**Hand-over note: visit to the national relief stores agency**

The agency packs emergency goods in depots across the country. Staff stack crates and cartons on pallets by hand, and too many hurt their backs. It is tendering for a collaborative palletizing robot cell: an arm on a fixed base, with its gripper, controls and infeed conveyor. We should plan for 150 cells a year.

What the tender asks:

- Pieces up to 50 kg, a reach of 1,800 mm from shoulder to wrist, and 8 pieces a minute.
- The standard wooden crate is 272 x 214 x 256 mm. Its lid has two lengthwise strips, 40 mm wide and 220 mm long, sunk 8 mm, each centred 60 mm from the middle line.
- The pallet is 600 x 560 x 104 mm. It takes four crates a layer and six layers, with gaps of 20 mm at most. Each crate must land within 1 mm of its place.
- Cartons up to 650 mm wide arrive 600 mm above the floor.
- With the arm at rest, cell and conveyor fit a strip of 3.5 x 1.2 m. The pallet stands beside it. The concrete floor may be drilled.
- 500 kg complete, because some depots are on upper floors.
- One 230 V, 16 A socket, 3.3 kW at most. Air at 6 bar is on site.
- The halls are dusty: IP54 for the arm.
- Tool flange to ISO 9409-1-63-4-M6, so that depots can fit other grippers. Conveyor to EN 619.
- No fence. Each site has a scanner or light curtain with two safe outputs, which must stop the cell. No stop, and no loss of air or mains, may drop the load.

We are a mid-sized machine builder with machining, sheet metal, welding, painting, panel wiring and assembly. Our regular suppliers cover foundry work of all kinds, forging, plastics and rubber moulding, extrusion, gear cutting, heat treatment, springs, circuit boards and drive components.

## Design

## Six layers and 50 kg

The top lid of a full pallet lies at 104 + 6 x 256 = 1,640 mm, the lowest at 360 mm. I put the pallet's centre 1,383 mm from the base axis, beside the conveyor, so the farthest crate is 1,549 mm out. The load case is 50 kg at full stretch. Gripper and wrist add an estimated 8 and 3.5 kg.

## Five axes, shoulder at 1,470 mm

A crate always hangs plumb, so the arm needs base, shoulder, elbow, wrist pitch and tool roll. A sixth axis would add another wrist joint at the far end: 3.5 x 9.81 x 1.8 = 62 N m more at the shoulder, which has only 40 to spare. 

The wrist pitch axis runs 292 mm above the cups' lips. With a 300 mm approach above each lid, it works between 652 and 2,232 mm, so a shoulder at 1,470 mm sits near the middle. The links are 990 and 810 mm. The worst lid, in the bottom layer, asks for a span of 1,744 mm, and the worst approach, above the sixth layer, for 1,718 mm. A shoulder 400 mm lower would need 1,929 mm there and fail. A lifting column is not needed.

## Holding torque

Load, gripper and wrist put 61.5 x 9.81 x 1.8 = 1,086 N m on the shoulder. With the arm's own weight I estimate 1,360 N m, and 580 N m at the elbow. I take sealed hollow cycloidal reducers with their main bearings built in.

| Joint | Motor x ratio x 0.8 | Rated | Brake x ratio |
|---|---|---|---|
| Base, shoulder | 9 x 201 x 0.8 = 1,447 N m | 1,400 N m | 12 x 201 = 2,412 N m |
| Elbow | 5 x 161 x 0.8 = 644 N m | 640 N m | 7 x 161 = 1,127 N m |
| Wrist pitch, tool roll | 1 x 119 x 0.8 = 95 N m | 90 N m | 1.6 x 119 = 190 N m |

The shoulder's margin is thin. Its reducer holds 1,400 N m at 5 rpm but only 1,000 at 15 rpm, so the rating rests on the low mean speed of a palletizing cycle, about 2 rpm. The elbow's reducer is alike, with 660 and 480 N m. The base uses the same drive, which saves a fourth size. At the wrist, 50 kg may hang 90 / (50 x 9.81) = 0.18 m off the pitch axis.

## Light links, cast corners

The 500 kg limit asks for an aluminium arm. The upper tube is 110 x 5 mm 6061: 1,360 N m over a section modulus of 41,400 mm³ gives 33 MPa. The forearm, 100 x 4 mm, sees 21 MPa. Both are sawn, bonded to turned ends and clocked by cross pins.

The six joint housings and the arm's foot are A356 sand castings. Milling the base housing from solid would start from a block of about 24 kg. At 150 sets a year patterns suit better, and ask for draft, even walls and one core each. The shoulder barrel has a 10 mm wall, as the upper arm's whole moment enters it round the neck. The PC-ABS caps are moulded. Pitch and roll caps share a mould, so each of the three moulds makes 300 a year.

## A post inside the cabinet

To save floor, the arm stands on a 200 x 8 mm square column and the cabinet is lowered over it. At 1,360 N m the column's top tilts enough to move the tool 0.3 mm; a 100 x 5 mm column would give nearly 4 mm. The cabinet then carries only its doors, screen and panel fittings, and 2 mm sheet is enough. Frame and column are sawn tube and laser-cut plate, with the holes that locate column and arm finished after welding.

Six feet stand 670 mm apart across the base. Load, gripper and wrist, stretched sideways, tip it with 61.5 x 9.81 x (1.8 - 0.335) = 884 N m. I expect it to stand free at rest, but moving a full load needs six M10 anchors through the feet.

## Gripping a stepped lid

Gaps of 20 mm leave no room for clamping jaws, so the gripper lifts by vacuum. The lid sets the cups: 38 mm cups fit the 40 mm strips, and a 40 mm pitch puts rows 20 and 60 mm from the middle line. The bellows take up the 8 mm step. Sixteen cups seal and lift 16 x 37 = 592 N; flow valves shut the others. A carton that covers all 36 is held with 1,332 N against its 490 N.

The cups hang from two extruded manifolds, each with a bought ejector and a vent valve.

## Bringing cartons in

Eighteen 50 mm rollers at 78 mm pitch carry a lengthwise crate on at least three. The guides leave 734 mm between them. A 9 N m gear motor at 93 rpm drives the rollers through ribbed belts at 0.24 m/s. Side channels and guides are laser-cut, folded sheet. A strip on the end stop closes the nip at the first roller to about 3 mm.

## Stopping without dropping

The site's scanner plugs into a socket and acts in series with the stop button. The arm brakes on its path for 1 s; after 1.2 s two contactors and both safe lines drop, and the spring brakes fall in. The air valve keeps its position without current, the vent valves stay shut, and non-return valves keep the vacuum if the air fails.

Lowering the full load at 40°/s returns 1,360 x 0.70 = 950 W, within the chopper's 2,500 W for 5 s.

## Wires and air past turning joints

The 48 V pair and the signal cable run through the hollow joints, from board to board. The air hose and gripper leads go outside in a 28 mm conduit, whose loops let the joints turn. A hose inside would have to share the 14 mm bore of the wrist pitch joint with the wires. Only the tool roll joint, whose bore holds no wires, lets the hose through its middle.

## Building and opening it

The order is base, column, wired backplate, cabinet, riser, then the arm from the foot outward, gripper and conveyor. Each motor, with bearings, seal and brake, is a cartridge run on the bench first. It comes out through the open cap end by its flange screws, once board and output tube are off. Two combs close the belt guard, each over half of the rollers; with its comb removed, any roller comes out downward by its two screws.

## Verdict on the brief

- **50 kg at 1,800 mm:** not shown yet. By estimate, holding takes 1,360 of 1,400 N m at the shoulder and 580 of 640 at the elbow, too close for guessed weights: arm and gripper must be weighed and both sums redone before release. Continuous duty is to be tested. A 50 kg crate would have 592 N of lift for 490 N of weight, so moving one is to be tested too. The crate grip is missed: the gripper must hold twice a crate's weight, 980 N. Stronger cups, or a pad that seals on stepped lids and flat cartons alike, have to be worked out within its present 8 kg, as the shoulder's spare 40 N m rests on estimates.
- **8 pieces a minute:** to be tested. The base swings up to about 62° between conveyor and pallet, at up to 80°/s.
- **Six layers:** met, 1,744 of 1,800 mm at the worst place. **Gaps:** met, 6 and 16 mm.
- **Within 1 mm:** missed as drawn. The 734 mm lane leaves a 214 mm crate 520 mm of play, and nothing centres or finds it there; a side stop or a camera has to be worked out, and placing then tested. One output encoder step is 0.02 mm at full reach, but the loaded forearm sags about 1 mm, so places are taught under load.
- **650 mm cartons:** met, 734 mm. **600 mm infeed:** met, 597 mm raised on the feet.
- **Floor strip:** met, about 3.08 x 0.95 m.
- **500 kg:** missed, at an estimated 546 kg. Steel base, cabinet and conveyor make up most of it. Outside a 0.46 m square round the column, the deck must go from 15 to 4 mm, saving 0.71 x 0.011 x 7,850 = 61 kg, and the battery, crate locating and vent filters must fit in the 15 kg then left; stiffness, free standing and new threads for all that is screwed to the thin part are to be worked out, and the first cell weighed.
- **230 V, 16 A:** plug and breaker match; the current at full load is to be tested. **3.3 kW:** to be tested; supplies and conveyor motor add up to 3,390 W of output, before losses, if all run full. So the motion controller holds the arm's drives to 50 A together, or 2,400 W, which may cost pace. If the drive supply turns 90% of its input into output, the two small supplies 85% and the conveyor motor 60%, the socket gives 2,667 + 318 + 200 = 3,185 W.
- **IP54 arm:** to be tested. The cabinet has open vents and makes no such claim; in dusty halls these need filters, and the cooling must be worked out with them.
- **Tool flange:** met for bolt circle, threads, pilot recess, pin hole and outside. A taper right up to the face would shut out grippers that centre on the outside, so the tool end is turned to an 80 mm cylinder, 8 mm high, and masked when the flange is painted. **EN 619:** met at the end-stop nip, with about 3 of the 5 mm allowed; the whole conveyor is to be assessed.
- **Site guard:** provided; the stop circuit is to be tested. **No dropped load:** missed if the mains fails, until the battery below is in; then to be tested, like every other stop.

Some hazards stay open. The arm has no safety-rated limit of force or speed, so at full speed it must be guarded by the site's scanner. Teaching beside it needs an enabling switch and a safety-rated limit of 250 mm/s. The console lies inside the sweep, so reset and start come from outside through the guard socket. If the mains fails, the brakes fall in at speed, and releasing them by button needs the mains. A battery must power the braked stop and the release button; its size is to be worked out.

Not yet in the model that follows:

- Crate grip, crate locating, battery, safe teaching, deck, vent filters: release waits for these.

design.py (build123d, millimetres) builds the pieces and their assembly, and ends with product, the parts list, where each made piece names the folder of its shop programs. Its other words: bodies: what moves as one, the first standing still; joins: how the copies of a body hold; joints: a tree, each at 0 in the pose drawn; stops: copies that meet at the end of a range; couples: gears, screws, belts and cables; cables: drawn only; order: each copy with the way it comes from, and how far; show: about six seconds of the product at work; beside: lies by the product; yearly: how many are made in a year; spec: the ratings, loads, sizes and flows of such a product; drives: what moves each axis; tools: tool points with their payload. Part 1 of 5:

FILE: design.py
"""Collaborative palletizing cell: five-axis arm, control cabinet, base, vacuum gripper and roller conveyor."""
import math
from collections import defaultdict
from functools import cache
from types import SimpleNamespace as Sizes
from typing import NamedTuple

from build123d import *


X, Y, Z = Vector(1, 0, 0), Vector(0, 1, 0), Vector(0, 0, 1)
UP, DOWN = (Align.CENTER, Align.CENTER, Align.MIN), (Align.CENTER, Align.CENTER, Align.MAX)

# Metric screws
PITCH = {2.5: 0.45, 3: 0.5, 4: 0.7, 5: 0.8, 6: 1, 8: 1.25, 10: 1.5, 12: 1.75, 16: 2, 9.73: 0.907, 17: 1, 25: 1.5, 28: 1}  # 9.73 is G1/8; the last three are fine threads
CLEAR = {2.5: 2.9, 3: 3.4, 4: 4.5, 5: 5.5, 6: 6.6, 8: 9, 10: 11, 12: 13.5, 16: 17.5}
HEAD = {2.5: 4.5, 3: 5.5, 4: 7, 5: 8.5, 6: 10, 8: 13, 10: 16, 12: 18, 16: 24}
KEY = {2.5: 2, 3: 2.5, 4: 3, 5: 4, 6: 5, 8: 6, 10: 8, 12: 10, 16: 14}
NUT = {5: (8, 4.7), 6: (10, 5.2), 8: (13, 6.8), 16: (24, 14.8)}  # across flats, height
CLINCH = {4: (5.4, 7.9, 2)}  # clinch nuts: shank, body, height
SUNK_HEAD = 2.24  # ISO 10642, in diameters
BOND = 0.05  # play of a bonded seat
PILOT_PLAY, BEARING_PLAY, BEARING_GRIP = 0.06, 0.02, 0.01  # bearings sit in H7 and on k5
PRESSED, SLIDING = -0.02, 0.02  # a reamed hole against its dowel
RUBBER_GRIP = 0.4  # a rubber bush is that much wider than its hole
EDGE_BREAK = 0.3


class Holes(NamedTuple):
    """Like holes: (mouth, way in) of each, diameter, depth, tapped depth, countersink, and whether they are reamed."""
    places: list
    d: float
    depth: float
    thread: float = 0
    sink: float = 0
    reamed: bool = False


class Slots(NamedTuple):
    """Radial slots in an end of a round piece: their angles and width, the radii of their round end's centre and of the rim, and the heights of that end and of their floor."""
    angles: list
    w: float
    inner: float
    rim: float
    mouth: float
    floor: float


class Bearing(NamedTuple):
    number: str
    bore: float
    d: float
    w: float


def circle(r, count, z=0.0, start=0.0):
    return [Vector(r, 0, z).rotate(Axis.Z, start + k * 360 / count) for k in range(count)]


def corners(dx, dy, z=0.0, x=0.0, y=0.0):
    return [Vector(x + i * dx / 2, y + k * dy / 2, z) for i in (-1, 1) for k in (-1, 1)]


def along(points, way=-Z):
    return [(Vector(p), way) for p in points]


def tapped_through(points, d, thick, way=-Z):
    return Holes(along(points, way), d, thick, thick)


def clinch_holes(points, d, thick, way=-Z):
    """The screws go in by their mouths; the nuts sit on the other face."""
    return Holes(along(points, way), CLINCH[d][0], thick)


def dowel_holes(places, pin, play, depth=0.0):
    """Reamed for a pin (diameter, length), half of which they take unless a depth is given."""
    return Holes(places, pin[0] + play, depth or pin[1] / 2 + 1, reamed=True)


def frame(origin, z=Z, x=None):
    return Plane(origin=origin, z_dir=z, x_dir=x).location


def spot(place, x=0.0, y=0.0, z=0.0):
    return (place * Pos(x, y, z)).position


def axis_of(place):
    return Plane(place).z_dir


# Base
BASE_X0, BASE_X1, BASE_W = -532, 748, 720
BASE_L, BASE_X = BASE_X1 - BASE_X0, (BASE_X0 + BASE_X1) / 2
DECK_Z, DECK_T = 215, 15
RAIL = Sizes(side=80, wall=5, r=8)
RAIL_Z, RAIL_Y = DECK_Z - DECK_T - RAIL.side / 2, (BASE_W - RAIL.side) / 2
CROSS_X = 190  # cross members on both sides of the column
PAD_L, PAD_T = 120, 16
FEET_X = (BASE_X0 + PAD_L / 2, 20, BASE_X1 - PAD_L / 2)
FOOT = Sizes(d=100, cone=30, thread=16, top=135, y=335)
ANCHOR = Sizes(r=37, m=10, seat=12, spot_face=22)  # the anchor hole in each foot's swivel base lies outside the deck, and is drilled through in place

# Column and riser
COLUMN = Sizes(side=200, wall=8, r=16)
PLATE_T, SOLE_SIDE, SOLE_PITCH = 20, 300, 250
RISER_TOP, RISER_PLATE, RISER_PITCH = 1272, 220, 110
RISER_OPENING, MOUNT_DOWEL = 180, (10, 30)
DIAMOND = Sizes(head=9.98, land=2.5, waist=7.5)  # the second pin of each pair; the holes' pitch may stray by 0.06

# Cabinet
CAB_X0, CAB_X1, CAB_W, CAB_TOP, SHEET = -207, 743, 432, 1188, 2
SLOPE_X, SLOPE, NOSE_R, BEND_R = 369, 36, 100, 2
NOSE_Z = CAB_TOP - (CAB_X1 - SLOPE_X) * math.tan(math.radians(SLOPE))
CAB_INSIDE = CAB_W - 2 * SHEET
COLUMN_L = CAB_TOP - SHEET - DECK_Z - 2 * PLATE_T
RISER_L = RISER_TOP - 2 * PLATE_T - CAB_TOP + SHEET
COVER = Sizes(rim=30, inset=16, end=20, screws=4)
COVER_Z = CAB_TOP + SHEET
DOOR = Sizes(x0=100, x1=678, z0=284, z1=1120, slope_x=345, r=45, gap=3, lip=12, lap=20)
DOOR_TAPE = Sizes(w=10, t=3)  # foam, squeezed to the thickness of the frame's spacer
VENT = Sizes(x=474, z=846, length=156, width=5, angle=38, pitch=31, count=15)
HINGE = Sizes(z=(344, 1057), leaf=20, long=42, t=3, r=4, screw_x=13, screw_pitch=26)
HINGE_X = DOOR.x0 - DOOR.gap / 2
LOCK = Sizes(x=634, z=655, w=31, long=116, top=19, t=6, boss=22, screws=(55, 85), tongue=44, ramp=(8, 2.5), tongue_t=3, square=2.8, washer=(15, 5.3, 1))
TONGUE_Z = -3 * SHEET  # from the door's face to the back of its frame
STIFFENER = Sizes(x=250, w=30, h=15, wall=2, length=740)
ANGLE = Sizes(side=30, wall=5, length=880, pitch=380)
ANGLE_X = (CAB_X0 + CAB_X1) / 2
ON_SLOPE = Pos(SLOPE_X, 0, CAB_TOP) * Rot(0, SLOPE, 0)  # x runs down the slope
SCREEN = Sizes(at=187, long=290, wide=344, t=5, rim=14, depth=45, glass=(222, 300, 1), glass_x=-7, glass_room=1.5)
BUTTON_AT, BUTTONS_Y, STOP_Y, PANEL_HOLE = 362, (-150, 35, 85, 150), -50, 22.3
LAMP_X, LAMP_Y = 285, 135
GATEWAY = Sizes(x=280, y=65, side=50, h=42, pitch=30)
ISOLATOR = Sizes(z=700, plate=67, t=6, pitch=48, body=46)
FILTER = Sizes(z=508, side=156, t=12, louvres=13, pitch=105, opening=114, fan=120, fan_t=25, thread=9)
GLAND_LENGTH = 11
CONDUIT, FLOOR_CONDUIT, MAINS_CORD, AIR_LINE, ARM_CABLE, MOTOR_CABLE, THIN_CABLE = 28, 18, 11, 10, 16, 10, 4
GLANDS = {"Gland M12": (12, THIN_CABLE), "Gland M16": (16, AIR_LINE), "Gland M20": (20, MAINS_CORD), "Gland M25": (25, ARM_CABLE), "Gland M36": (36, CONDUIT),
          "Conduit gland M25": (25, FLOOR_CONDUIT)}  # thread, and what it is tightened on
TOP_GLANDS = {"Gland M12": [(292, -8), (292, 18)], "Gland M25": [(150, 120)], "Gland M36": [(70, 155)]}
BACK_GLANDS = {"Gland M20": [(-60, 300)], "Gland M16": [(60, 300)]}  # y and z
DECK_WAY, MAINS_PLUG = (300, -130), (-150, 470)
EARTH_STUDS = [(585 - 30 * k, 50) for k in range(4)]  # one to a wire: mains, far side, near side, conveyor
SUPPLY_EARTHS = {"Drive supply": (607, 490), "Brake supply": (607, 265)}  # their lugs lie behind the backplate
GUARD_SOCKET = Sizes(y=-130, z=400, thread=16)  # for the scanner or light curtain of the site
EARTH_TAB = Sizes(w=24, foot=20, h=26, hole=17, feed_x=-30, side_x=40, door_x=150, z=520)
SHEET_GROMMET = Sizes(hole=30, bore=24, flange=37, t=2.2, barb=0.8)

# Backplate and its devices
BACKPLATE = Sizes(x0=COLUMN.side / 2, x1=620, height=690, flange=40, relief=12)
DIN = Sizes(x=375, z=(330, 560), length=440, w=35, crown=27, h=7.5, t=1, pitch=420)  # EN 60715 top-hat rail
DUCT = Sizes(z=(215, 445), length=440, w=40, h=60, pitch=360, slot_pitch=40)
CLIPPED = {  # rail, x of each copy, width, height, depth
    "Terminal strip": (1, [230], 150, 60, 48), "Safety relay": (1, [329], 45, 99, 114), "Contactor": (1, [375, 421], 45, 85, 90), "DC breaker": (1, [458], 27, 85, 72),
    "Control supply": (1, [508], 63, 125, 113), "Breaker": (1, [567], 36, 85, 72),
    "Guard relay": (0, [183], 23, 99, 114), "Motion controller": (0, [290], 160, 110, 95), "PLC": (0, [480], 180, 90, 82), "Conveyor relay": (0, [580], 16, 80, 75)}
SCREWED = {  # x, height on the plate, width, height, depth
    "Drive supply": (400, 555, 278, 178, 64), "Brake chopper": (425, 215, 240, 80, 60), "Air filter": (230, 110, 50, 150, 55), "Solenoid valve": (360, 110, 110, 40, 35),
    "Brake supply": (250, 335, 97, 159, 42)}
DEVICE_INSET = 12

# Joints: rotor shaft, bearings and all behind the motor have like sizes in the three arm joints, and in the two wrist joints
B6709, B6706, B6703, RACE_WALL = Bearing("6709", 45, 55, 6), Bearing("6706", 30, 37, 4), Bearing("6703", 17, 23, 4), 1.6
ARM = Sizes(name="Arm", spigot=50, tube=32, tube_bore=24, tube_thread=28, guide=B6706, input=54, bore=33, bearing=B6709, shield_hub=62, hub=44, flats=41, nose=10, collar=4,
            floor=11, brake=94, brake_t=20, brake_m=4, brake_r=42, brake_l=25, ring=56, reader=(10, 20), stand=35, stand_r=51.5, board=112, board_t=2, board_hole=34, board_l=45,
            lead=5, lead_slot=10, lead_r=46, plug_r=48, wire=6, signal=4, lanes=(5.5, -1, -6.5), plug_h=8,
            inner=((35, 7.5), (35, -7.5), (-12, -25)), outer=((35, 7.5), (35, -7.5), (14, -25)), outlet=((-33, -1), (-31, -13), (-12, -25)))
WRIST = Sizes(name="Wrist", spigot=30, tube=20, tube_bore=14, tube_thread=17, guide=B6703, input=36, bore=21, bearing=B6706, shield_hub=41, hub=29, flats=27, nose=8, collar=2,
              floor=9, brake=52, brake_t=15, brake_m=3, brake_r=22.5, brake_l=20, ring=36, reader=(8, 18), stand=30, stand_r=29.5, board=84, board_t=1.6, board_hole=20, board_l=8,
              lead=2.2, lead_slot=5, lead_r=33, plug_r=36, wire=3.4, signal=3.4, lanes=(3.6, 0, -3.6), plug_h=16,
              inner=((-20, -6.5), (-20, -11.5), (-6, -17)), outer=((21, 2.5), (21, -2.5), (6, -17)))
LARGE = Sizes(name="Large", end=ARM, r0=93, r1=99, wall=6.5, slant=10, cap=50, cap_edge=6, cap_corner=1.5, cap_m=4, cap_r=91, cap_l=16, cap_seat=4, boss=16, fins=9, fin_pitch=7.5, fin_depth=2.5,
              flange=178, flange_z=9, seat=21, ring=16, body=158, long=90, carrier=130, case_m=5, case_r=84.2, case_n=24, case_l=25,
              out_m=10, out_r=52, out_n=9, out_seat=72, out_l=90, out_wall=20, dowel=(8, 20), shell=139, shell_flange=6, shell_m=5, shell_r=74.3, shell_n=6, shell_l=16,
              stator=132, stack=40, air=98, rotor=82, winding=6.5, annulus=84, brake="Arm", ratio=201, rated=1400, peak=2150)
MEDIUM = Sizes(name="Medium", end=ARM, r0=77, r1=81, wall=6, slant=10, cap=42, cap_edge=6, cap_corner=1.5, cap_m=4, cap_r=73.5, cap_l=16, cap_seat=4, boss=15, fins=9, fin_pitch=7.5, fin_depth=2,
               flange=146, flange_z=8, seat=18, ring=13, body=130, long=66, carrier=104, case_m=4, case_r=69, case_n=24, case_l=20,
               out_m=8, out_r=41, out_n=9, out_seat=51, out_l=65, out_wall=16, dowel=(6, 16), shell=113, shell_flange=6, shell_m=4, shell_r=60.7, shell_n=6, shell_l=16,
               stator=105, stack=35, air=79, rotor=65, winding=6, annulus=69, brake="Elbow", ratio=161, rated=640, peak=1200)
SMALL = Sizes(name="Small", end=WRIST, r0=52, r1=54, wall=4.5, slant=5, cap=22, cap_edge=9, cap_corner=0.75, cap_m=3, cap_r=48.5, cap_l=12, cap_seat=3.5, boss=10, fins=0, fin_pitch=0, fin_depth=0,
              flange=96, flange_z=6, seat=13, ring=10, body=78, long=36, carrier=62, case_m=4, case_r=43.5, case_n=8, case_l=16,
              out_m=5, out_r=24.5, out_n=6, out_seat=20, out_l=30, out_wall=14, dowel=(4, 10), shell=65, shell_flange=4, shell_m=3, shell_r=35.7, shell_n=4, shell_l=12,
              stator=60, stack=20, air=42, rotor=34, winding=4.5, annulus=46.5, brake="Wrist", ratio=119, rated=90, peak=230)
SEAM, CASE_DOWEL, PIN_ROOM = 1, (4, 10), 0.3
# A reducer's case and output are centred by their pilots, and only clocked by diamond pins, whose holes may stray from the pilot by 0.12 or more
CLOCKING_PINS = {(4, 10): Sizes(head=3.97, land=0.8, waist=3), (6, 16): Sizes(head=5.98, land=1.2, waist=4.5), (8, 20): Sizes(head=7.98, land=1.6, waist=6)}
GASKET_SHEET, GASKET = 1.2, 1  # as cut, and as squeezed
CAP_WALL, CAP_SIDE, CAP_GROOVE, CAP_DRAFT = 3, 4, 1.5, 1.5
NOTCH_ROOM = 0.75  # beside a cap screw's head, where the notch's floor is rounded into its wall
SPIGOT_H, RECESS, STATOR_RIM, SEAL_W = 3, 3, 2, 4
BEARING_FLOAT = 0.3  # between the rotor shaft's shoulder and its rear bearing
SHIELD = Sizes(t=3, step=1.5, grip=0.08)
TUBE_SEAT = Sizes(thread_z=4, pilot_z=6, z=10, spanner=2)
MOTOR_RING, OUTPUT_RING_T = Sizes(t=7, hub=4, screw_z=2.3, screw=(3, 4)), 4
PILLAR = Sizes(af=5, stud=5)
HEAT_RING = Sizes(bore=95, ledge=2, flange=5, opening=81, phase_z=7, brake_z=21, reader_z=20, gap=2.5, spacer=(6, 5))
HEAT_PAD = Sizes(long=20, wide=12, t=3, r=48, angle=82)
LEAD_ANGLE, READER_ANGLE, BRAKE_ANGLE, BRAKE_PLUG_ANGLE, SENSOR_ANGLE = 60, 150, 90, 260, 278
LEAD_LEAN = 70  # from the axis, on the way out of the shell
for size in (LARGE, MEDIUM, SMALL):  # heights above the reducer's output face
    size.shield_z = size.long - RECESS + 0.5
    size.bearing_z = size.long + 2 - size.end.bearing.w
    size.seal_z = size.bearing_z - 1 - SEAL_W
    size.input_z = size.seal_z - 1.5
    size.rotor_z = size.long + 2.5 + size.end.collar
    size.stator_z = size.rotor_z + 2
    size.floor_z = size.stator_z + size.stack + size.winding + 2
    size.lead_z = size.stator_z + size.stack + size.winding
    size.root_r = (size.stator - size.end.lead) / 2 - STATOR_RIM - 1.5  # the leads leave the end winding's face, inside its rim
    size.back_z = size.floor_z + size.end.floor
    size.motor_ring_z = size.back_z + size.end.brake_t + 1.5
    size.shaft_z = size.motor_ring_z + MOTOR_RING.t
    size.guide_z = size.shaft_z - size.end.guide.w
    size.output_ring_z = size.shaft_z + 1
    size.board_z = size.back_z + size.end.stand
    size.tube_z = size.board_z + 2
    size.cap_thread = size.cap_l - size.cap_seat - GASKET + 2

# Tube ends: neck and its bore, spigot, screws, flare, and the tube that is bonded on
UPPER_TUBE, FORE_TUBE = Sizes(d=110, wall=5), Sizes(d=100, wall=4)  # walls
SHOULDER_END = Sizes(name="Shoulder", neck=136, bore=120, spigot=28, m=8, l=20, n=10, at=14, skim=25, flare=72, tube=UPPER_TUBE, lap=70, inside=(98, 88))
ELBOW_END = Sizes(name="Elbow", neck=126, bore=112, spigot=22, m=6, l=16, n=10, at=10, skim=19, flare=36, tube=UPPER_TUBE, lap=60, inside=(94, 90))
ROOT_END = Sizes(name="Forearm", neck=126, bore=112, spigot=22, m=6, l=16, n=10, at=10, skim=19, flare=32, tube=FORE_TUBE, lap=60, inside=(94, 82))
WRIST_END = Sizes(name="Wrist", neck=102, bore=90, spigot=17, m=5, l=12, n=6, at=8, skim=14.5, flare=10, tube=FORE_TUBE, lap=45, inside=(76, 82))
TUBE_BOND, SUNK, LINK_PIN = 0.3, 0.2, (6, 10)
PIN_SLOT = (8, 6.1)  # along the tube, and across it
SKIM = 1.5  # a cast neck is that much thicker than its milled end

# Housings: axis z from the output face to the top of the cap, branch along x at height zb
BASE_HOUSING = Sizes(size=LARGE, top=245, step=34, zb=98, branch=112, branch_r=91, blend=3, carries=LARGE, neck=None)
SHOULDER_HOUSING = Sizes(size=LARGE, top=217, step=14, zb=95, branch=132, branch_r=SHOULDER_END.neck / 2 + SKIM, blend=6, carries=None, neck=SHOULDER_END)
ELBOW_HOUSING = Sizes(size=MEDIUM, top=186, step=11, zb=86, branch=106, branch_r=ELBOW_END.neck / 2 + SKIM, blend=5, carries=None, neck=ELBOW_END)
FOREARM_HOUSING = Sizes(size=MEDIUM, top=186, step=11, zb=86, branch=106, branch_r=ROOT_END.neck / 2 + SKIM, blend=5, carries=None, neck=ROOT_END)
PITCH_HOUSING = Sizes(size=SMALL, top=144, step=10, zb=70, branch=72, branch_r=WRIST_END.neck / 2, blend=3, carries=None, neck=WRIST_END)
ROLL_HOUSING = Sizes(size=SMALL, top=160, step=3, zb=62, branch=64, branch_r=51, blend=3, carries=SMALL, neck=None)
SHOULDER_WALL = 10  # this barrel takes the upper arm's whole moment round its neck, and is thicker inward
DRAFT, BOSS_L = 1.2, 22
WRIST_DUCT = Sizes(out=62, w=58, z0=22, z1=116)
ARM_FOOT = Sizes(side=200, corner=14, t=26, seat=24.5, spot_face=22, r=91, wall=7, height=100, pitch=166, dowel=(80, 60), pad=102, pad_w=80, relief=(110, 7, 4), window=34, window_z=44, plate=(74, 50, 4), screws=(60, 36))

UPPER_ARM, FOREARM = 990, 810
LEAN, DROOP = 1, 2.5
UPPER_WAY, FORE_WAY = Z.rotate(Axis.Y, -LEAN), (-X).rotate(Axis.Y, -DROOP)
AT_BASE = frame((0, 0, RISER_TOP + ARM_FOOT.height), Z, Y)
AT_SHOULDER = frame(spot(AT_BASE, BASE_HOUSING.branch, 0, BASE_HOUSING.zb), Y, UPPER_WAY)
AT_ELBOW = frame(spot(AT_SHOULDER, UPPER_ARM, 0, SHOULDER_HOUSING.zb - ELBOW_HOUSING.zb), Y, -UPPER_WAY)
AT_FOREARM = frame(AT_ELBOW.position, -Y, FORE_WAY)
AT_PITCH = frame(spot(AT_FOREARM, FOREARM, 0, FOREARM_HOUSING.zb - PITCH_HOUSING.zb), -Y, -FORE_WAY)
AT_ROLL = frame(AT_PITCH.position + Y * ROLL_HOUSING.branch - Z * ROLL_HOUSING.zb, Z, -Y)
AT_TOOL = Pos(AT_ROLL.position)
UPPER_TUBE.length = UPPER_ARM - SHOULDER_HOUSING.branch - SHOULDER_END.flare - ELBOW_HOUSING.branch - ELBOW_END.flare
FORE_TUBE.length = FOREARM - FOREARM_HOUSING.branch - ROOT_END.flare - PITCH_HOUSING.branch - WRIST_END.flare
BAND_W, BAND_T = 12, 1
UPPER_CLAMPS, FORE_CLAMPS = (226, 838), (148, 706)  # from the shoulder, from the elbow
UPPER_CLAMP_ANGLE, FORE_CLAMP_ANGLE = -8, 45

# Gripper; its heights count down from the roll reducer's output face
TOOL = Sizes(top=100, d=80, rim=8, t=24, pilot=40, pilot_h=5, bore=16, r=31.5, n=4, m=6, dowel=(6, 16))  # ISO 9409-1-63-4-M6, with three more screws between the four
SPACER = Sizes(flange=76, t=9, post=48, length=92, r=15.5, m=8, dowel=(4, 12), dowel_r=18, bore=14, hose_z=-55, hose_hole=13)
CARRIER = Sizes(long=130, wide=164, t=10, r=10, pitch=(100, 124))
MANIFOLD = Sizes(long=234, wide=120, h=50, wall=8, side=12, y=82, groove=(4, 3), screws=(108, 36), port=12)
END_PLATE = Sizes(wide=124, h=54, t=8, r=4, notch=(4, 10))
CUP = Sizes(pitch=40, rows=3, count=6, d=38, h=44, thread=9.73, thread_l=7.5, hex=14, stem=10, post=8)  # G1/8 nipples
EJECTOR = Sizes(x=-25, y=32, long=180, wide=50, h=34, pitch=160, foot=10, air_z=19)
VENT_VALVE = Sizes(x=85, z=-15, bore=5, hex=14, neck=5, body=20, coil=(30, 22, 22), coil_z=17)  # G1/8, in the gap between the manifolds
CARRIER_Z = -TOOL.t - SPACER.length - CARRIER.t
CUP_Z = CARRIER_Z - MANIFOLD.h
REGULATOR_THREAD, HOSE = 16, 6
CONDUIT_CLIP = Sizes(y=-50, h=30, w=16, foot=5)

# Conveyor
CONV = Sizes(x0=-2290, x1=-874, y=115, w=830, z0=360, z1=605, t=3, flange=50, bend=3)
CONV_L, CONV_X = CONV.x1 - CONV.x0, (CONV.x0 + CONV.x1) / 2
GUIDE = Sizes(h=140, flange=45, slots=8, slot_pitch=186, slot_z=15, slot=(14, 7), holes=(-440, 0, 440), hole_z=106, hole_pitch=36, liner=3)
EYE = Sizes(inset=48, z=86, window=(26, 36), w=30, h=56, t=16, pitch=46, way=8)
ROLLER = Sizes(d=50, count=18, pitch=78, z=572, shaft=15, long=808, screw=(8, 16), thread=18)
BELT = Sizes(wheel=43, head=36, w=7, t=2.4, lanes=(40, 29), drive=175)  # three ribs of section PJ; lanes from the far side's outer face
ROLLERS_X = [CONV_X + (k - (ROLLER.count - 1) / 2) * ROLLER.pitch for k in range(ROLLER.count)][::-1]
END_STOP = Sizes(z0=524, t=4, flange=26, inset=13, screws=(545, 672, 725))
NIP_STRIP = Sizes(long=720, w=27, t=3, top=592)  # it leaves under 3 to the first roller, where EN 619 allows 5
APRON = Sizes(top=510, flange=102, play=7, tab=(60, 12), tab_y=115)
LEG = Sizes(side=50, wall=4, r=6, inset=52, y=388, z0=81, plate=(100, 100, 8), plate_shift=24, pitch=72, plug=16, brace_z=160, gusset=(45, 62, 4))
LEG.length = CONV.z0 - LEG.plate[2] - LEG.z0
GEAR_MOTOR = Sizes(z=440, face=55, side=90, gear=65, motor=130, pitch=73.5, shaft=15, shaft_l=38, earth_r=30)
GEAR_MOTOR.x = ROLLERS_X[0] - math.sqrt(BELT.drive ** 2 - (ROLLER.z - GEAR_MOTOR.z) ** 2)
BRACKET = Sizes(w=110, t=4, base=48, top=135, pitch=70, screw_y=32, hole=38, earth_x=12, earth_z=20)
PULLEY = Sizes(hub=32, long=24, z=8)
GUARD = Sizes(end=5, low=9, sill=162, window=BRACKET.w + 6, gap=2, foot=12, screws=(-440, 50, 560), screw_y=28, ways=((-624, 36), (-617, 52)))
COMB = Sizes(long=700, joint=1, z0=138, relief=20, screws=(78, 390, 640), screw_z=148)  # heights from the side's lower edge
DIMMER = Sizes(w=60, h=96, depth=70, z=244, plate=(80, 112, 4), window=(54, 76), pitch=86)
BACK_BOX = Sizes(w=64, h=86, depth=105, ear=(14, 100, 10), back_pitch=42, side_z=-85, side_pitch=26)

# The load
PALLET = Sizes(at=(-900, -1050), turn=11, long=600, wide=560, h=104, board=15, block=90)  # it stands near enough for the arm to reach every place on it
CRATE = Sizes(long=272, wide=214, h=256, batten=26, sunk=8, slat=(40, 120), pitch=(278, 230), shift=18)


# Features that many pieces share
def turned(points, mode=Mode.ADD):
    """Revolves the outline (radius, z) about z."""
    with BuildSketch(Plane.XZ) as section:
        Polygon(*points, align=None)
    revolve(section.sketch, Axis.Z, mode=mode)


def sleeve(d, bore, z0, z1, mode=Mode.ADD):
    turned([(bore / 2, z0), (d / 2, z0), (d / 2, z1), (bore / 2, z1)], mode)


def block(x0, x1, y0, y1, z0, z1, mode=Mode.ADD):
    with Locations(((x0 + x1) / 2, (y0 + y1) / 2, z0)):
        Box(x1 - x0, y1 - y0, z1 - z0, align=UP, mode=mode)


def hexagon(across, z0, z1, mode=Mode.ADD):
    with BuildSketch(Plane.XY.offset(z0)) as flats:
        RegularPolygon(across / 2, 6, major_radius=False)
    extrude(flats.sketch, z1 - z0, mode=mode)


def core_drill(d):
    return round((d - PITCH[d]) * 10 + 0.01) / 10


def hole_shape(h, clear):
    r, core = h.d / 2, core_drill(h.d) / 2 if h.thread else 0
    mouth = [(0, 1), (h.sink / 2 + 1, 1), (r, r - h.sink / 2)] if h.sink else [(0, clear), (r, clear)]
    floor = [(r, -h.thread), (core, -h.thread), (core, -h.depth)] if 0 < h.thread < h.depth else [(r, -h.depth)]
    with BuildPart() as hole:
        turned([*mouth, *floor, (0, -h.depth - 0.3 * h.d * h.reamed)])
    return hole.part


def drill(*sets, clear=0.0):
    """Drills, taps and countersinks; clear starts the cut above a mouth that is slanted or round."""
    for h in sets:
        hole = hole_shape(h, clear)
        with Locations(*[frame(p, -way) for p, way in h.places]):
            add(hole, mode=Mode.SUBTRACT)


def cut_slots(*sets):
    for s in sets:
        with BuildSketch(Plane.XY.offset(s.floor)) as slots:
            for angle in s.angles:
                with PolarLocations((s.inner + s.rim) / 2, 1, angle):
                    SlotCenterToCenter(s.rim - s.inner, s.w)
        extrude(slots.sketch, s.mouth - s.floor, mode=Mode.SUBTRACT)


def inset(points, by):
    """The path moved to its left."""
    path = [Vector(p) for p in points]
    sides = [Z.cross((b - a).normalized()) for a, b in zip(path, path[1:])]
    return [p + (m + n) * (by / (1 + m.dot(n))) for p, m, n in zip(path, [sides[0], *sides], [*sides, sides[-1]])]


def folded(plane, points, t, radii):
    """The section of a sheet whose outside follows the points, turning left; radii are the inner ones."""
    inner = inset(points, t)
    with BuildSketch(plane) as section:
        Polygon(*[Vector(p) for p in points], *inner[::-1], align=None)
        for outside, inside, r in zip(points[1:], inner[1:], radii):
            fillet(section.vertices().sort_by_distance(inside)[0], r)
            fillet(section.vertices().sort_by_distance(Vector(outside))[0], r + t)
    return section.sketch


def break_edges(t, size):
    """Chamfers both edges of each cut face of a sheet that is t thick; a size of 0 leaves them as cut."""
    def across(e):
        return abs(e.length - t) < 1e-6

    if size:
        chamfer([e for cut in faces() if any(map(across, cut.edges())) for e in cut.edges() if not across(e)], size)


def square_tube(s, plane=Plane.XY):
    with BuildSketch(plane) as section:
        RectangleRounded(s.side, s.side, s.r)
        RectangleRounded(s.side - 2 * s.wall, s.side - 2 * s.wall, s.r - s.wall, mode=Mode.SUBTRACT)
    return section.sketch


# Standard parts
@cache
def make_cap_screw(d, length):
    with BuildPart() as screw:
        Cylinder(HEAD[d] / 2, d, align=UP)
        Cylinder(d / 2, length, align=DOWN)
        hexagon(KEY[d], 0.45 * d, d, Mode.SUBTRACT)
    return screw.part


@cache
def make_sunk_screw(d, length):
    with BuildPart() as screw:
        turned([(0, 0), (SUNK_HEAD * d / 2, 0), (d / 2, -(SUNK_HEAD - 1) * d / 2), (d / 2, -length), (0, -length)])
        hexagon(0.63 * d, -0.4 * d, 0, Mode.SUBTRACT)
    return screw.part


def make_button_screw(d, length):
    with BuildPart() as screw:
        turned([(0, -length), (d / 2, -length), (d / 2, 0), (0.95 * d, 0), (0.95 * d, 0.1 * d), (0.86 * d, 0.22 * d), (0.65 * d, 0.42 * d), (0.39 * d, 0.55 * d), (0, 0.55 * d)])
        hexagon(0.63 * d, 0.2 * d, d, Mode.SUBTRACT)
    return screw.part


@cache
def make_set_screw(d, length):
    with BuildPart() as screw:
        Cylinder(d / 2, length, align=DOWN)
        hexagon(d / 2, -0.4 * d, 0, Mode.SUBTRACT)
    return screw.part


@cache
def make_nut(d, across=0, height=0):
    across, height = (across, height) if across else NUT[d]
    with BuildPart() as nut:
        hexagon(across, 0, height)
        Hole(d / 2)
    return nut.part


@cache
def make_clinch_nut(d):
    shank, body, height = CLINCH[d]
    with BuildPart() as nut:
        turned([(d / 2, -0.9), (shank / 2, -0.9), (shank / 2, 0), (body / 2, 0), (body / 2, height), (d / 2, height)])
    return nut.part


def make_dowel(d, length):
    with BuildPart() as dowel:
        Cylinder(d / 2, length, align=UP)
        chamfer(dowel.edges().filter_by(GeomType.CIRCLE), d / 10)
    return dowel.part


def make_diamond_pin(d, length):
    """Its head is relieved along x, toward the round dowel or pilot that sets the place."""
    p = {MOUNT_DOWEL: DIAMOND, **CLOCKING_PINS}[d, length]
    tip, lead = math.sqrt(p.head ** 2 - p.land ** 2) / 2, d / 10
    with BuildPart() as pin:
        turned([(0, 0), (d / 2 - lead, 0), (d / 2, lead), (d / 2, length / 2), (p.head / 2, length / 2), (p.head / 2, length - 2 * lead), (p.head / 2 - lead, length), (0, length)])
        with BuildSketch(Plane.XY.offset(length / 2)):
            for turn in (0, 180):
                Polygon((p.land / 2, -d), (d, -d), (d, d), (p.land / 2, d), (p.land / 2, tip), (p.waist / 2, 0), (p.land / 2, -tip), align=None, rotation=turn)
        extrude(amount=length, mode=Mode.SUBTRACT)
    return pin.part


@cache
def make_rubber_bush(hole, bore, length, collar):
    with BuildPart() as bush:
        turned([(bore / 2, -length), ((hole + RUBBER_GRIP) / 2, -length), ((hole + RUBBER_GRIP) / 2, 0), (collar / 2, 0), (collar / 2, 1.5), (bore / 2, 1.5)])
    return bush.part


@cache
def make_sheet_grommet():
    g = SHEET_GROMMET
    with BuildPart() as ring:
        turned([(g.bore / 2, g.t), (g.flange / 2, g.t), (g.flange / 2, 0), (g.hole / 2, 0), (g.hole / 2, -SHEET), (g.hole / 2 + g.barb, -SHEET), (g.hole / 2 - 1, -SHEET - 4), (g.bore / 2, -SHEET - 4)])
    return ring.part


@cache
def make_ring(d, bore, width):
    with BuildPart() as ring:
        sleeve(d, bore, 0, width)
    return ring.part


def inner_ring(b):
    return make_ring(b.bore + 2 * RACE_WALL, b.bore, b.w)


def outer_ring(b):
    return make_ring(b.d, b.bore + 2 * RACE_WALL + 0.1, b.w)


def shaft_seal(b):
    """It has the diameters of the bearing behind it; its lip points to the reducer, at -z."""
    r, rim = b.bore / 2, (b.d + BOND) / 2
    with BuildPart() as seal:
        turned([(rim, 0), (rim, SEAL_W), (r + 1, SEAL_W), (r, 1), (r + 0.8, 0.4), (r + 1.8, SEAL_W - 1), (rim - 0.9, SEAL_W - 1), (rim - 0.9, 0)])
    return seal.part


# Joint housings
def rim_plane(h, stock=0.0):
    """The slanted face on which the cap's gasket lies."""
    normal = Z.rotate(Axis.Y, -h.size.slant)
    return Plane(origin=Z * (h.top - h.size.cap) + normal * (stock - GASKET), z_dir=normal, x_dir=X.rotate(Axis.Y, -h.size.slant))


def rim_points(s, z=0.0):
    """Where the four cap screws cross a slanted face that cuts the axis at z."""
    return [p + Z * (z + p.X * math.tan(math.radians(s.slant))) for p in circle(s.cap_r, 4, start=45)]


def at_branch(h):
    return frame((h.branch, 0, h.zb), X, Z)


def cut_fins(s, z0, z1):
    """Vee grooves that leave the cooling fins, on the side away from the branch."""
    if s.fins:
        spread = s.fin_pitch * (s.fins - 1)
        with BuildSketch(Plane.XY.offset(z0)) as grooves:
            with PolarLocations(s.r1, s.fins, 180 - spread / 2, spread, endpoint=True):
                Polygon((-s.fin_depth, 0), (1, -1.2 * (s.fin_depth + 1)), (1, 1.2 * (s.fin_depth + 1)), align=None)
        extrude(grooves.sketch, z1 - z0, mode=Mode.SUBTRACT)


def wrist_duct(wall, mode=Mode.ADD):
    d = WRIST_DUCT
    with BuildSketch(Plane(origin=(-20, 0, (d.z0 + d.z1) / 2), z_dir=-X, x_dir=Y)) as outline:
        RectangleRounded(d.w + 4 - 2 * wall, d.z1 - d.z0 + 4 - 2 * wall, 12 - wall)
    extrude(outline.sketch, d.out - 20 - wall, taper=3, mode=mode)


def housing_outside(h, stock=0.0):
    """Barrel and branch, blended, up to the height of the cap; stock lengthens the ends that are machined."""
    s, face = h.size, 0 if h is FOREARM_HOUSING else SEAM
    slope = math.tan(math.radians(DRAFT))
    with BuildPart() as branch:
        with Locations(at_branch(h) * Pos(0, 0, stock)):
            Cone(h.branch_r + slope * h.branch, h.branch_r - slope * stock, h.branch + stock, align=DOWN)
    with BuildPart() as body:
        crosses = h is BASE_HOUSING  # its branch reaches down past the step to the output end
        if crosses:
            with Locations(Rot(0, 0, 180) * Pos(0, 0, -20)):
                Cylinder(s.r1, h.top + 20, align=UP)
        else:
            turned([(0, -20), (s.r0, -20), (s.r0, h.step), (s.r1, h.step + 1.5 * (s.r1 - s.r0)), (s.r1, h.top), (0, h.top)])
        add(branch.part)
        fillet(body.edges().filter_by(GeomType.BSPLINE), h.blend)
        if crosses:
            turned([(s.r0, -20), (s.r0, h.step), (s.r1 + 4, h.step + 1.5 * (s.r1 + 4 - s.r0)), (s.r1 + 4, -20)], Mode.SUBTRACT)
            add(branch.part)
        if h is ROLL_HOUSING:
            wrist_duct(0)
        cut_fins(s, h.step, h.top)
        split(bisect_by=Plane.XY.offset(face - stock), keep=Keep.TOP)
    return body.part


def housing_room(h, stock=0.0):
    """The hollow, with the shoulder for the reducer and the bosses for the cap screws."""
    s, inner = h.size, h.size.r1 - (SHOULDER_WALL if h is SHOULDER_HOUSING else h.size.wall)
    floor = s.out_wall if h is FOREARM_HOUSING else s.seat + s.ring
    with BuildPart() as room:
        turned([(0, floor), (inner - 3, floor), (inner, floor + 3), (inner, h.top), (0, h.top)])
        if h.neck:
            with Locations(at_branch(h) * Pos(0, 0, stock)):
                Cylinder(h.neck.bore / 2 - 2.5, h.branch + stock, align=DOWN)
        else:
            with Locations(at_branch(h) * Pos(0, 0, -h.carries.out_wall + 1)):
                Cylinder(h.branch_r - s.wall + 1, h.branch - h.carries.out_wall + 1, align=DOWN)
            split(bisect_by=Plane.XY.offset(floor), keep=Keep.TOP)
        if h is ROLL_HOUSING:
            wrist_duct(s.wall)
        if h is not FOREARM_HOUSING:
            sleeve(s.body - 2 * stock, 0, s.seat - stock, floor)
            sleeve(s.flange + 1 - 2 * stock, 0, SEAM - stock, s.seat - stock)
        for p in rim_points(s, h.top - s.cap):
            with Locations(p - Z * BOSS_L * s.cap_m / 4):
                Cylinder(s.boss / 2, h.top, align=UP, mode=Mode.SUBTRACT)
    return room.part


def output_face_holes(s, place):
    """Threads for the bolts of a reducer's output, in a wall whose outward normal is z of place."""
    return Holes([(spot(place, *p), -axis_of(place)) for p in circle(s.out_r, s.out_n)], s.out_m, s.out_wall, s.out_wall)


def output_dowel_hole(s, place, play=SLIDING, into=-1):
    """Midway between two of those bolts."""
    return dowel_holes([(spot(place * Rot(0, 0, 180 / s.out_n), s.out_r), axis_of(place) * into)], s.dowel, play)


def neck_screws(e, place):
    """Mouth and way in of the radial screws of a neck whose end is at place."""
    return [(spot(place, *p), (spot(place, z=-e.at) - spot(place, *p)).normalized()) for p in circle(e.neck / 2 + SUNK, e.n, -e.at, 180 / e.n)]


def housing_holes(h):
    s = h.size
    holes = {"cap": Holes(along(rim_points(s, h.top - s.cap - GASKET)), s.cap_m, s.cap_thread + 2.5, s.cap_thread)}
    if h is FOREARM_HOUSING:
        holes["output"], holes["output dowel"] = output_face_holes(s, Rot(180, 0, 0)), output_dowel_hole(s, Rot(180, 0, 0))
    else:
        holes["case"] = tapped_through(circle(s.case_r, s.case_n, s.seat, 180 / s.case_n), s.case_m, s.ring + 1, Z)
        holes["case dowel"] = dowel_holes(along([(s.case_r, 0, s.seat)], Z), CASE_DOWEL, PRESSED)
    if h.neck:
        holes["neck"] = Holes(neck_screws(h.neck, at_branch(h)), CLEAR[h.neck.m], (h.neck.neck - h.neck.bore) / 2 + 1, sink=SUNK_HEAD * h.neck.m + 4 * SUNK)
    else:
        holes["output"], holes["output dowel"] = output_face_holes(h.carries, at_branch(h)), output_dowel_hole(h.carries, at_branch(h))
    return holes


def housing(h):
    s, outside, room = h.size, housing_outside(h), housing_room(h)
    if h.neck:  # its end is milled round, flush with the tube end
        skimmed = Pos(0, 0, -h.neck.skim) * make_ring(h.neck.neck + 8, h.neck.neck, h.neck.skim + 1)
    with BuildPart() as body:
        add(outside)
        split(bisect_by=rim_plane(h), keep=Keep.BOTTOM)
        add(room, mode=Mode.SUBTRACT)
        with Locations(at_branch(h)):
            if h.neck:
                Cylinder(h.neck.bore / 2, h.neck.spigot + 1, align=DOWN, mode=Mode.SUBTRACT)
                Cone(h.neck.bore / 2, h.neck.bore / 2 + 0.5, 0.5, align=DOWN, mode=Mode.SUBTRACT)
                add(skimmed, mode=Mode.SUBTRACT)
            else:
                Cylinder(h.carries.end.spigot / 2, h.carries.out_wall, align=DOWN, mode=Mode.SUBTRACT)
                Cone(h.carries.end.spigot / 2, h.carries.end.spigot / 2 + 0.5, 0.5, align=DOWN, mode=Mode.SUBTRACT)
        bore, mouth = (s.end.spigot, 0) if h is FOREARM_HOUSING else (s.body, s.seat)
        turned([(0, mouth), (bore / 2 + 0.5, mouth), (bore / 2, mouth + 0.5), (bore / 2, s.out_wall + mouth / 4), (0, s.out_wall + mouth / 4)], Mode.SUBTRACT)
        if h is FOREARM_HOUSING:  # the edge of its milled face lies open at the elbow's seam
            turned([(s.r0 - 0.5, 0), (s.r0, 0), (s.r0, 0.5)], Mode.SUBTRACT)
        holes = housing_holes(h)
        drill(holes.pop("cap"), clear=1.5)
        drill(*holes.values())
    return body.part


def make_base_housing():
    return housing(BASE_HOUSING)


def make_shoulder_housing():
    return housing(SHOULDER_HOUSING)


def make_elbow_housing():
    return housing(ELBOW_HOUSING)


def make_forearm_housing():
    return housing(FOREARM_HOUSING)


def make_pitch_housing():
    return housing(PITCH_HOUSING)


def make_roll_housing():
    return housing(ROLL_HOUSING)


ON_ARM_FOOT, ARM_FOOT_DOWELS = Pos(0, 0, ARM_FOOT.height) * Rot(0, 0, 90), [Vector(ARM_FOOT.dowel) * k for k in (-1, 1)]
ARM_FOOT_HOLES = {
    "output": output_face_holes(LARGE, ON_ARM_FOOT),
    "output dowel": output_dowel_hole(LARGE, ON_ARM_FOOT),
    "dowels": dowel_holes(along(ARM_FOOT_DOWELS, Z), MOUNT_DOWEL, SLIDING),
    "bolts": Holes(along(corners(ARM_FOOT.pitch, ARM_FOOT.pitch, ARM_FOOT.seat)), CLEAR[12], ARM_FOOT.seat),
    "plate": Holes(along([(ARM_FOOT.pad, p.X, p.Y) for p in corners(*ARM_FOOT.screws, y=ARM_FOOT.window_z)], -X), 4, 9.5, 7)}


def arm_foot_outside(stock=0.0):
    f, lean = ARM_FOOT, math.tan(math.radians(DRAFT))
    with BuildPart() as foot:
        with BuildSketch(Plane.XY.offset(-stock)):
            Rectangle(f.side + 2 * lean * stock, f.side + 2 * lean * stock)
            chamfer(vertices(), f.corner)
        extrude(amount=f.t + stock, taper=DRAFT)
        turned([(0, f.t), (f.r + lean * (f.height - f.t), f.t), (f.r - lean * stock, f.height + stock), (0, f.height + stock)])
        with BuildSketch(Plane.XY.offset(-stock)):  # the connector box
            with Locations((f.pad / 2, 0)):
                RectangleRounded(f.pad + 8 + 2 * lean * stock, f.pad_w + 4 + 2 * lean * stock, 6 + lean * stock)
        extrude(amount=f.height - 4 + stock, taper=DRAFT)
    return foot.part


def arm_foot_room(below=0.0):
    r, roof = ARM_FOOT.r - ARM_FOOT.wall, ARM_FOOT.height - LARGE.out_wall + 1
    with BuildPart() as room:
        turned([(0, -below), (r + 2 + below * 2.5 / roof, -below), (r - 0.5, roof), (0, roof)])
        fillet(room.edges().sort_by(Axis.Z)[-1], 5)
    return room.part


def make_arm_foot():
    f, outside, room = ARM_FOOT, arm_foot_outside(), arm_foot_room()
    with BuildPart() as foot:
        add(outside)
        add(room, mode=Mode.SUBTRACT)
        block(f.pad, f.side, -f.side, f.side, 0, f.height, Mode.SUBTRACT)
        with BuildSketch():  # the sole is relieved between its corners
            with PolarLocations(f.side / 2 - f.relief[1] + 10, 4):
                SlotOverall(f.relief[0], 20, rotation=90)
        extrude(amount=f.relief[2], mode=Mode.SUBTRACT)
        turned([(0, 0), (ARM.spigot / 2, 0), (ARM.spigot / 2, f.height - 0.5), (ARM.spigot / 2 + 0.5, f.height), (0, f.height)], Mode.SUBTRACT)
        drill(Holes([(Vector(f.pad, 0, f.window_z), -X)], f.window, 24), Holes(along(corners(f.pitch, f.pitch, f.t)), f.spot_face, f.t - f.seat), *ARM_FOOT_HOLES.values())
    return foot.part


def make_connector_plate():
    f = ARM_FOOT
    with BuildPart() as plate:
        with BuildSketch():
            RectangleRounded(*f.plate[:2], 3)
            Circle(25.3 / 2, mode=Mode.SUBTRACT)  # M25 socket
            with GridLocations(*f.screws, 2, 2):
                Circle(CLEAR[4] / 2, mode=Mode.SUBTRACT)
        extrude(amount=f.plate[2])
    return plate.part


def make_arm_socket():
    with BuildPart() as socket:
        turned([(ARM_CABLE / 2, -12), (12.5, -12), (12.5, 0), (15, 0), (15, 6), (13, 6), (13, 18), (11, 24), (ARM_CABLE / 2, 24)])
    return socket.part


# Caps
def cap_rim(s):
    """It cuts the axis at z = 0."""
    return Plane(origin=(0, 0, 0), x_dir=X.rotate(Axis.Y, -s.slant), z_dir=Z.rotate(Axis.Y, -s.slant))


def cap_dome(s, r, top, edge):
    low, lean = -s.r1 * math.tan(math.radians(s.slant)) - 2, math.tan(math.radians(CAP_DRAFT))
    with BuildPart() as dome:
        turned([(0, low), (r - lean * low, low), (r - lean * top, top), (0, top)])
        fillet(dome.edges().sort_by(Axis.Z)[-1], edge)
    return dome.part


def notches(s, z, width, corner=0.0):
    """One down the side for each screw, from z above the rim."""
    with BuildPart() as notch:
        with BuildSketch():
            with Locations((10, 0)):
                SlotCenterToCenter(20, width)
        extrude(amount=2 * s.cap, taper=-CAP_DRAFT)
        if corner:
            fillet(notch.edges().group_by(Axis.Z)[0], corner)
    return [frame(p, Z, (p.X, p.Y, 0)) * notch.part for p in rim_points(s, z)]


def cap_room(s):
    rim, dome = cap_rim(s), cap_dome(s, s.r1 - CAP_SIDE, s.cap - CAP_WALL, s.cap_edge - CAP_WALL)
    walls = notches(s, -3, HEAD[s.cap_m] + 1 + 2 * CAP_WALL)
    with BuildPart() as room:
        add(dome)
        split(bisect_by=rim, keep=Keep.TOP)
        add(walls, mode=Mode.SUBTRACT)
        fillet(room.edges(Select.NEW).filter_by(lambda e: rim.to_local_coords(e.center()).Z > 1), s.cap_corner)  # where the notches' walls meet side and top
    return room.part

def cap(s):
    dome, room, spread = cap_dome(s, s.r1, s.cap, s.cap_edge), cap_room(s), s.fin_pitch * (s.fins - 1)
    seats = notches(s, s.cap_seat, HEAD[s.cap_m] + 2 * NOTCH_ROOM, NOTCH_ROOM)
    with BuildPart() as cover:
        add(dome)
        if s.fins:
            with BuildPart(mode=Mode.PRIVATE) as groove:  # it carries on a groove of the housing
                with BuildSketch():
                    Polygon((-CAP_GROOVE, 0), (CAP_GROOVE, -2.4 * s.fin_depth - 0.5), (CAP_GROOVE, 2.4 * s.fin_depth + 0.5), align=None)
                    fillet(vertices().sort_by(Axis.X)[0], s.cap_corner)
                extrude(amount=1.5 * s.cap, both=True)
            with PolarLocations(s.r1, s.fins, 180 - spread / 2, spread, endpoint=True):
                add(Rot(0, -CAP_DRAFT, 0) * groove.part, mode=Mode.SUBTRACT)
        add(seats, mode=Mode.SUBTRACT)
        split(bisect_by=cap_rim(s), keep=Keep.TOP)
        add(room, mode=Mode.SUBTRACT)
        drill(Holes(along(rim_points(s, s.cap_seat)), CLEAR[s.cap_m], s.cap_seat + 2))
    return cover.part


@cache
def make_large_cap():
    return cap(LARGE)


@cache
def make_medium_cap():
    return cap(MEDIUM)


@cache
def make_pitch_cap():
    return cap(SMALL)


REGULATOR_HOLE = Holes(along([(0, 0, SMALL.cap)]), REGULATOR_THREAD + 0.5, CAP_WALL)


def make_roll_cap():
    moulding = make_pitch_cap()
    with BuildPart() as cover:
        add(moulding)
        drill(REGULATOR_HOLE)
    return cover.part


def cap_gasket(s):
    stretch = 1 / math.cos(math.radians(s.slant))
    eyes = [(p.X * stretch + GASKET * math.tan(math.radians(s.slant)), p.Y) for p in circle(s.cap_r, 4, start=45)]
    with BuildPart() as gasket:
        with BuildSketch():
            for r, mode in ((s.r1 - s.fin_depth / 2, Mode.ADD), (s.r1 - s.wall, Mode.SUBTRACT)):  # the slanted rim is oval
                SlotOverall(2 * r * stretch, 2 * r, mode=mode)
            with Locations(*eyes):
                Circle(s.boss / 2 - 1.5)
                Circle(CLEAR[s.cap_m] / 2 + 0.25, mode=Mode.SUBTRACT)
        extrude(amount=GASKET_SHEET)
    return gasket.part


@cache
def make_large_gasket():
    return cap_gasket(LARGE)


@cache
def make_medium_gasket():
    return cap_gasket(MEDIUM)


@cache
def make_small_gasket():
    return cap_gasket(SMALL)


# The bought units of a joint, reducer and motor on the joint's own origin, the others each on its own
def case_threads(s):
    return Holes(along(circle(s.shell_r, s.shell_n, s.long, 180 / s.shell_n)), s.shell_m, s.shell_l - s.shell_flange + 2, s.shell_l - s.shell_flange + 2)


def reducer_case(s):
    body, bore = s.body / 2 - PILOT_PLAY / 2, s.carrier / 2 + 0.4
    with BuildPart() as case:
        turned([(bore, 2), (body, 2), (body, s.flange_z), (s.flange / 2, s.flange_z), (s.flange / 2, s.seat), (body, s.seat), (body, s.long - 1), (body - 1, s.long),
                (s.shell / 2, s.long), (s.shell / 2, s.long - RECESS), (bore, s.long - RECESS)])
        drill(Holes(along(circle(s.case_r, s.case_n, s.seat, 180 / s.case_n)), CLEAR[s.case_m], s.seat - s.flange_z), case_threads(s),
              dowel_holes(along([(s.case_r, 0, s.seat)]), CASE_DOWEL, SLIDING, CASE_DOWEL[1] / 2 + PIN_ROOM))  # blind, like the housing's, so that the pin is captive
    return case.part


def reducer_output(s):
    """The carrier shuts the gears in on both sides; the output's bolts go through its posts, outside the grease."""
    e, t, back = s.end, TUBE_SEAT, s.long - RECESS - 1
    spigot, thread, room, recess = (e.spigot - PILOT_PLAY) / 2, e.tube_thread / 2, e.input / 2 + 0.4, e.shield_hub / 2 + 1
    with BuildPart() as carrier:
        turned([(thread, -SPIGOT_H), (spigot - 0.5, -SPIGOT_H), (spigot, 0.5 - SPIGOT_H), (spigot, 0), (s.carrier / 2, 0), (s.carrier / 2, back), (recess, back), (recess, s.input_z),
                (room, s.input_z), (room, t.z), (thread + 0.5, t.z), (thread + 0.5, t.thread_z), (thread, t.thread_z)])
        drill(Holes(along(circle(s.out_r, s.out_n, back)), CLEAR[s.out_m], back), Holes(along(circle(s.out_r, s.out_n, back)), HEAD[s.out_m] + 1, back - s.out_seat),
              output_dowel_hole(s, Location(), PRESSED, 1))
    return carrier.part


def flatted_bore(e, z0, z1):
    """The rotor shaft slides in it, and drives by its two flats."""
    with BuildSketch(Plane.XY.offset(z0)) as bore:
        Circle((e.hub + BOND) / 2)
        Rectangle(e.flats + BOND, 2 * e.hub, mode=Mode.INTERSECT)
    extrude(bore.sketch, z1 - z0, mode=Mode.SUBTRACT)


def reducer_input(s):
    """The hollow eccentric shaft."""
    e = s.end
    with BuildPart() as shaft:
        sleeve(e.input, e.bore, TUBE_SEAT.z + 0.5, s.input_z)
        flatted_bore(e, s.input_z - e.nose, s.input_z)
        with Locations((0, 0, s.input_z)):
            Cone(e.flats / 2 - 1, e.hub / 2 + 0.5, 1, align=DOWN, mode=Mode.SUBTRACT)
    return shaft.part


def stator(s):
    with BuildPart() as wound:
        sleeve(s.stator, s.air, s.stator_z, s.stator_z + s.stack)
        sleeve(s.stator - 2 * STATOR_RIM - 2, s.air + 2.6, s.stator_z - s.winding, s.stator_z + s.stack + s.winding)
        for z in (s.stator_z - s.winding, s.stator_z + s.stack + s.winding):
            with Locations((0, 0, z)):
                with PolarLocations((s.stator + s.air) / 4, 12):  # between the coils
                    Box((s.stator - s.air) / 2, 1.5, 1.5 * s.winding, mode=Mode.SUBTRACT)
    return wound.part


def magnet_ring(s):
    with BuildPart() as rotor:
        sleeve(s.air - 1.2, s.rotor, s.rotor_z, s.rotor_z + s.stack + 4)
        with Locations((0, 0, s.rotor_z)):
            with PolarLocations(s.air / 2, 14):  # between the magnets
                Box(5, 0.8, s.stack + 4, align=UP, mode=Mode.SUBTRACT)
    return rotor.part


def brake_body(e):
    disc, lip = e.brake_r - e.brake_m, e.hub / 2 + 4
    with BuildPart() as body:
        turned([(lip, 0), (e.brake / 2, 0), (e.brake / 2, e.brake_t), (e.hub / 2 + 3.5, e.brake_t), (e.hub / 2 + 3.5, 6.2), (disc + 0.5, 6.2), (disc + 0.5, 2.8), (lip, 2.8)])
        sleeve(e.brake, e.brake - 1.5, 3, 6, Mode.SUBTRACT)  # the gap between plate and armature
        drill(Holes(along(circle(e.brake_r, 3, e.brake_t, BRAKE_ANGLE)), CLEAR[e.brake_m], e.brake_t))
    return body.part


def brake_disc(e):
    """It floats on the shaft's flats, so that the springs press both of its faces."""
    with BuildPart() as rotor:
        sleeve(e.hub + 6, 0, 1.5, 13)
        sleeve(2 * (e.brake_r - e.brake_m), 0, 3, 6)
        flatted_bore(e, 0, e.brake_t)
    return rotor.part


def ring_thread(e):
    return tapped_through([((e.ring - 1) / 2, 0, MOTOR_RING.screw_z)], MOTOR_RING.screw[0], (e.ring - e.flats) / 2, -X)


def motor_encoder_ring(e):
    with BuildPart() as ring:
        sleeve(e.ring - 1, e.flats, 0, MOTOR_RING.hub)
        sleeve(e.ring, e.flats, MOTOR_RING.hub, MOTOR_RING.t)
        drill(ring_thread(e))
    return ring.part


def output_encoder_ring(e):
    return make_ring(e.ring, e.guide.bore - 1, OUTPUT_RING_T)


def reader_threads(e):
    x, y = e.ring / 2 + 0.5 + e.reader[0] / 2, e.reader[1] / 2 - 3
    return Holes(along([Vector(x, k * y, 0).rotate(Axis.Z, READER_ANGLE) for k in (-1, 1)]), 2.5, 6, 6)


def encoder_reader(e):
    """It hangs under the board, beside the rims of both rings."""
    with BuildPart() as reader:
        with Locations(Rot(0, 0, READER_ANGLE) * Pos(e.ring / 2 + 0.5 + e.reader[0] / 2, 0, 0)):
            Box(*e.reader, e.stand - e.brake_t - 1.5, align=DOWN)
        drill(reader_threads(e))
    return reader.part


PILLAR_THREAD = Holes(along([(0, 0, WRIST.stand)]), 3, 9, 9)


def make_pillar():
    with BuildPart() as post:
        hexagon(PILLAR.af, 0, WRIST.stand)
        Cylinder(PILLAR_THREAD.d / 2, PILLAR.stud, align=DOWN)
        drill(PILLAR_THREAD)
    return post.part


def make_heat_pad():
    with BuildPart() as pad:
        Box(HEAT_PAD.wide, HEAT_PAD.long, HEAT_PAD.t, align=UP)
    return pad.part


def tube_bush(e):
    return make_rubber_bush(e.tube_bore, e.tube_bore - 2, 5, e.guide.bore)


# The made pieces of a joint
def shell_outline(s):
    """Outside and inside, both from the reducer to the back."""
    e, r, flange = s.end, s.shell / 2, s.shell_r + HEAD[s.shell_m] / 2 + 0.3
    mouth, bore, seat, race = (s.stator + SHIELD.step) / 2, (s.stator + BOND) / 2, s.stator_z + s.stack, (e.bearing.d + BEARING_PLAY) / 2
    pilot, ledge = (HEAT_RING.bore - PILOT_PLAY) / 2, s.back_z - HEAT_RING.ledge
    back = [(r, ledge), (pilot, ledge), (pilot, s.back_z - 0.4), (pilot - 0.4, s.back_z)] if e is ARM else [(r, s.back_z - 0.5), (r - 0.5, s.back_z)]
    outside = [(r - 0.5, s.shield_z), (r - PILOT_PLAY / 2, s.shield_z + 0.5), (r - PILOT_PLAY / 2, s.long), (flange, s.long), (flange, s.long + s.shell_flange), (r, s.long + s.shell_flange), *back]
    inside = [(mouth + 0.3, s.shield_z), (mouth, s.shield_z + 0.3), (mouth, s.shield_z + SHIELD.t), (bore + 0.3, s.shield_z + SHIELD.t), (bore, s.shield_z + SHIELD.t + 0.3), (bore, seat),
              (bore - STATOR_RIM, seat), (bore - STATOR_RIM, s.floor_z), (race + 0.5, s.floor_z), (race, s.floor_z + 0.5), (race, s.floor_z + e.bearing.w),
              (e.bearing.d / 2 - 1.5, s.floor_z + e.bearing.w), (e.bearing.d / 2 - 1.5, s.back_z)]
    return outside, inside


def radial(r, z, angles):
    return [(Vector(r, 0, z).rotate(Axis.Z, a), (-X).rotate(Axis.Z, a)) for a in angles]


LEAD_ANGLES = [LEAD_ANGLE + 120 * k for k in range(3)]


def shell_holes(s):
    e = s.end
    return {"flange": Holes(along(circle(s.shell_r, s.shell_n, s.long + s.shell_flange, 180 / s.shell_n)), CLEAR[s.shell_m], s.shell_flange),
            "brake": tapped_through(circle(e.brake_r, 3, s.back_z, BRAKE_ANGLE), e.brake_m, e.floor),
            "board": Holes(along(circle(e.stand_r, 3, s.back_z - HEAT_RING.ledge * (e is ARM))), 3, 7.8, 6.8)}


def shell_slots(s):
    """Through the floor, in line with the stator's leads, which go ahead of it as it slides in."""
    return Slots([*LEAD_ANGLES, SENSOR_ANGLE], s.end.lead_slot, s.root_r, s.shell / 2, s.back_z, s.floor_z - 1)
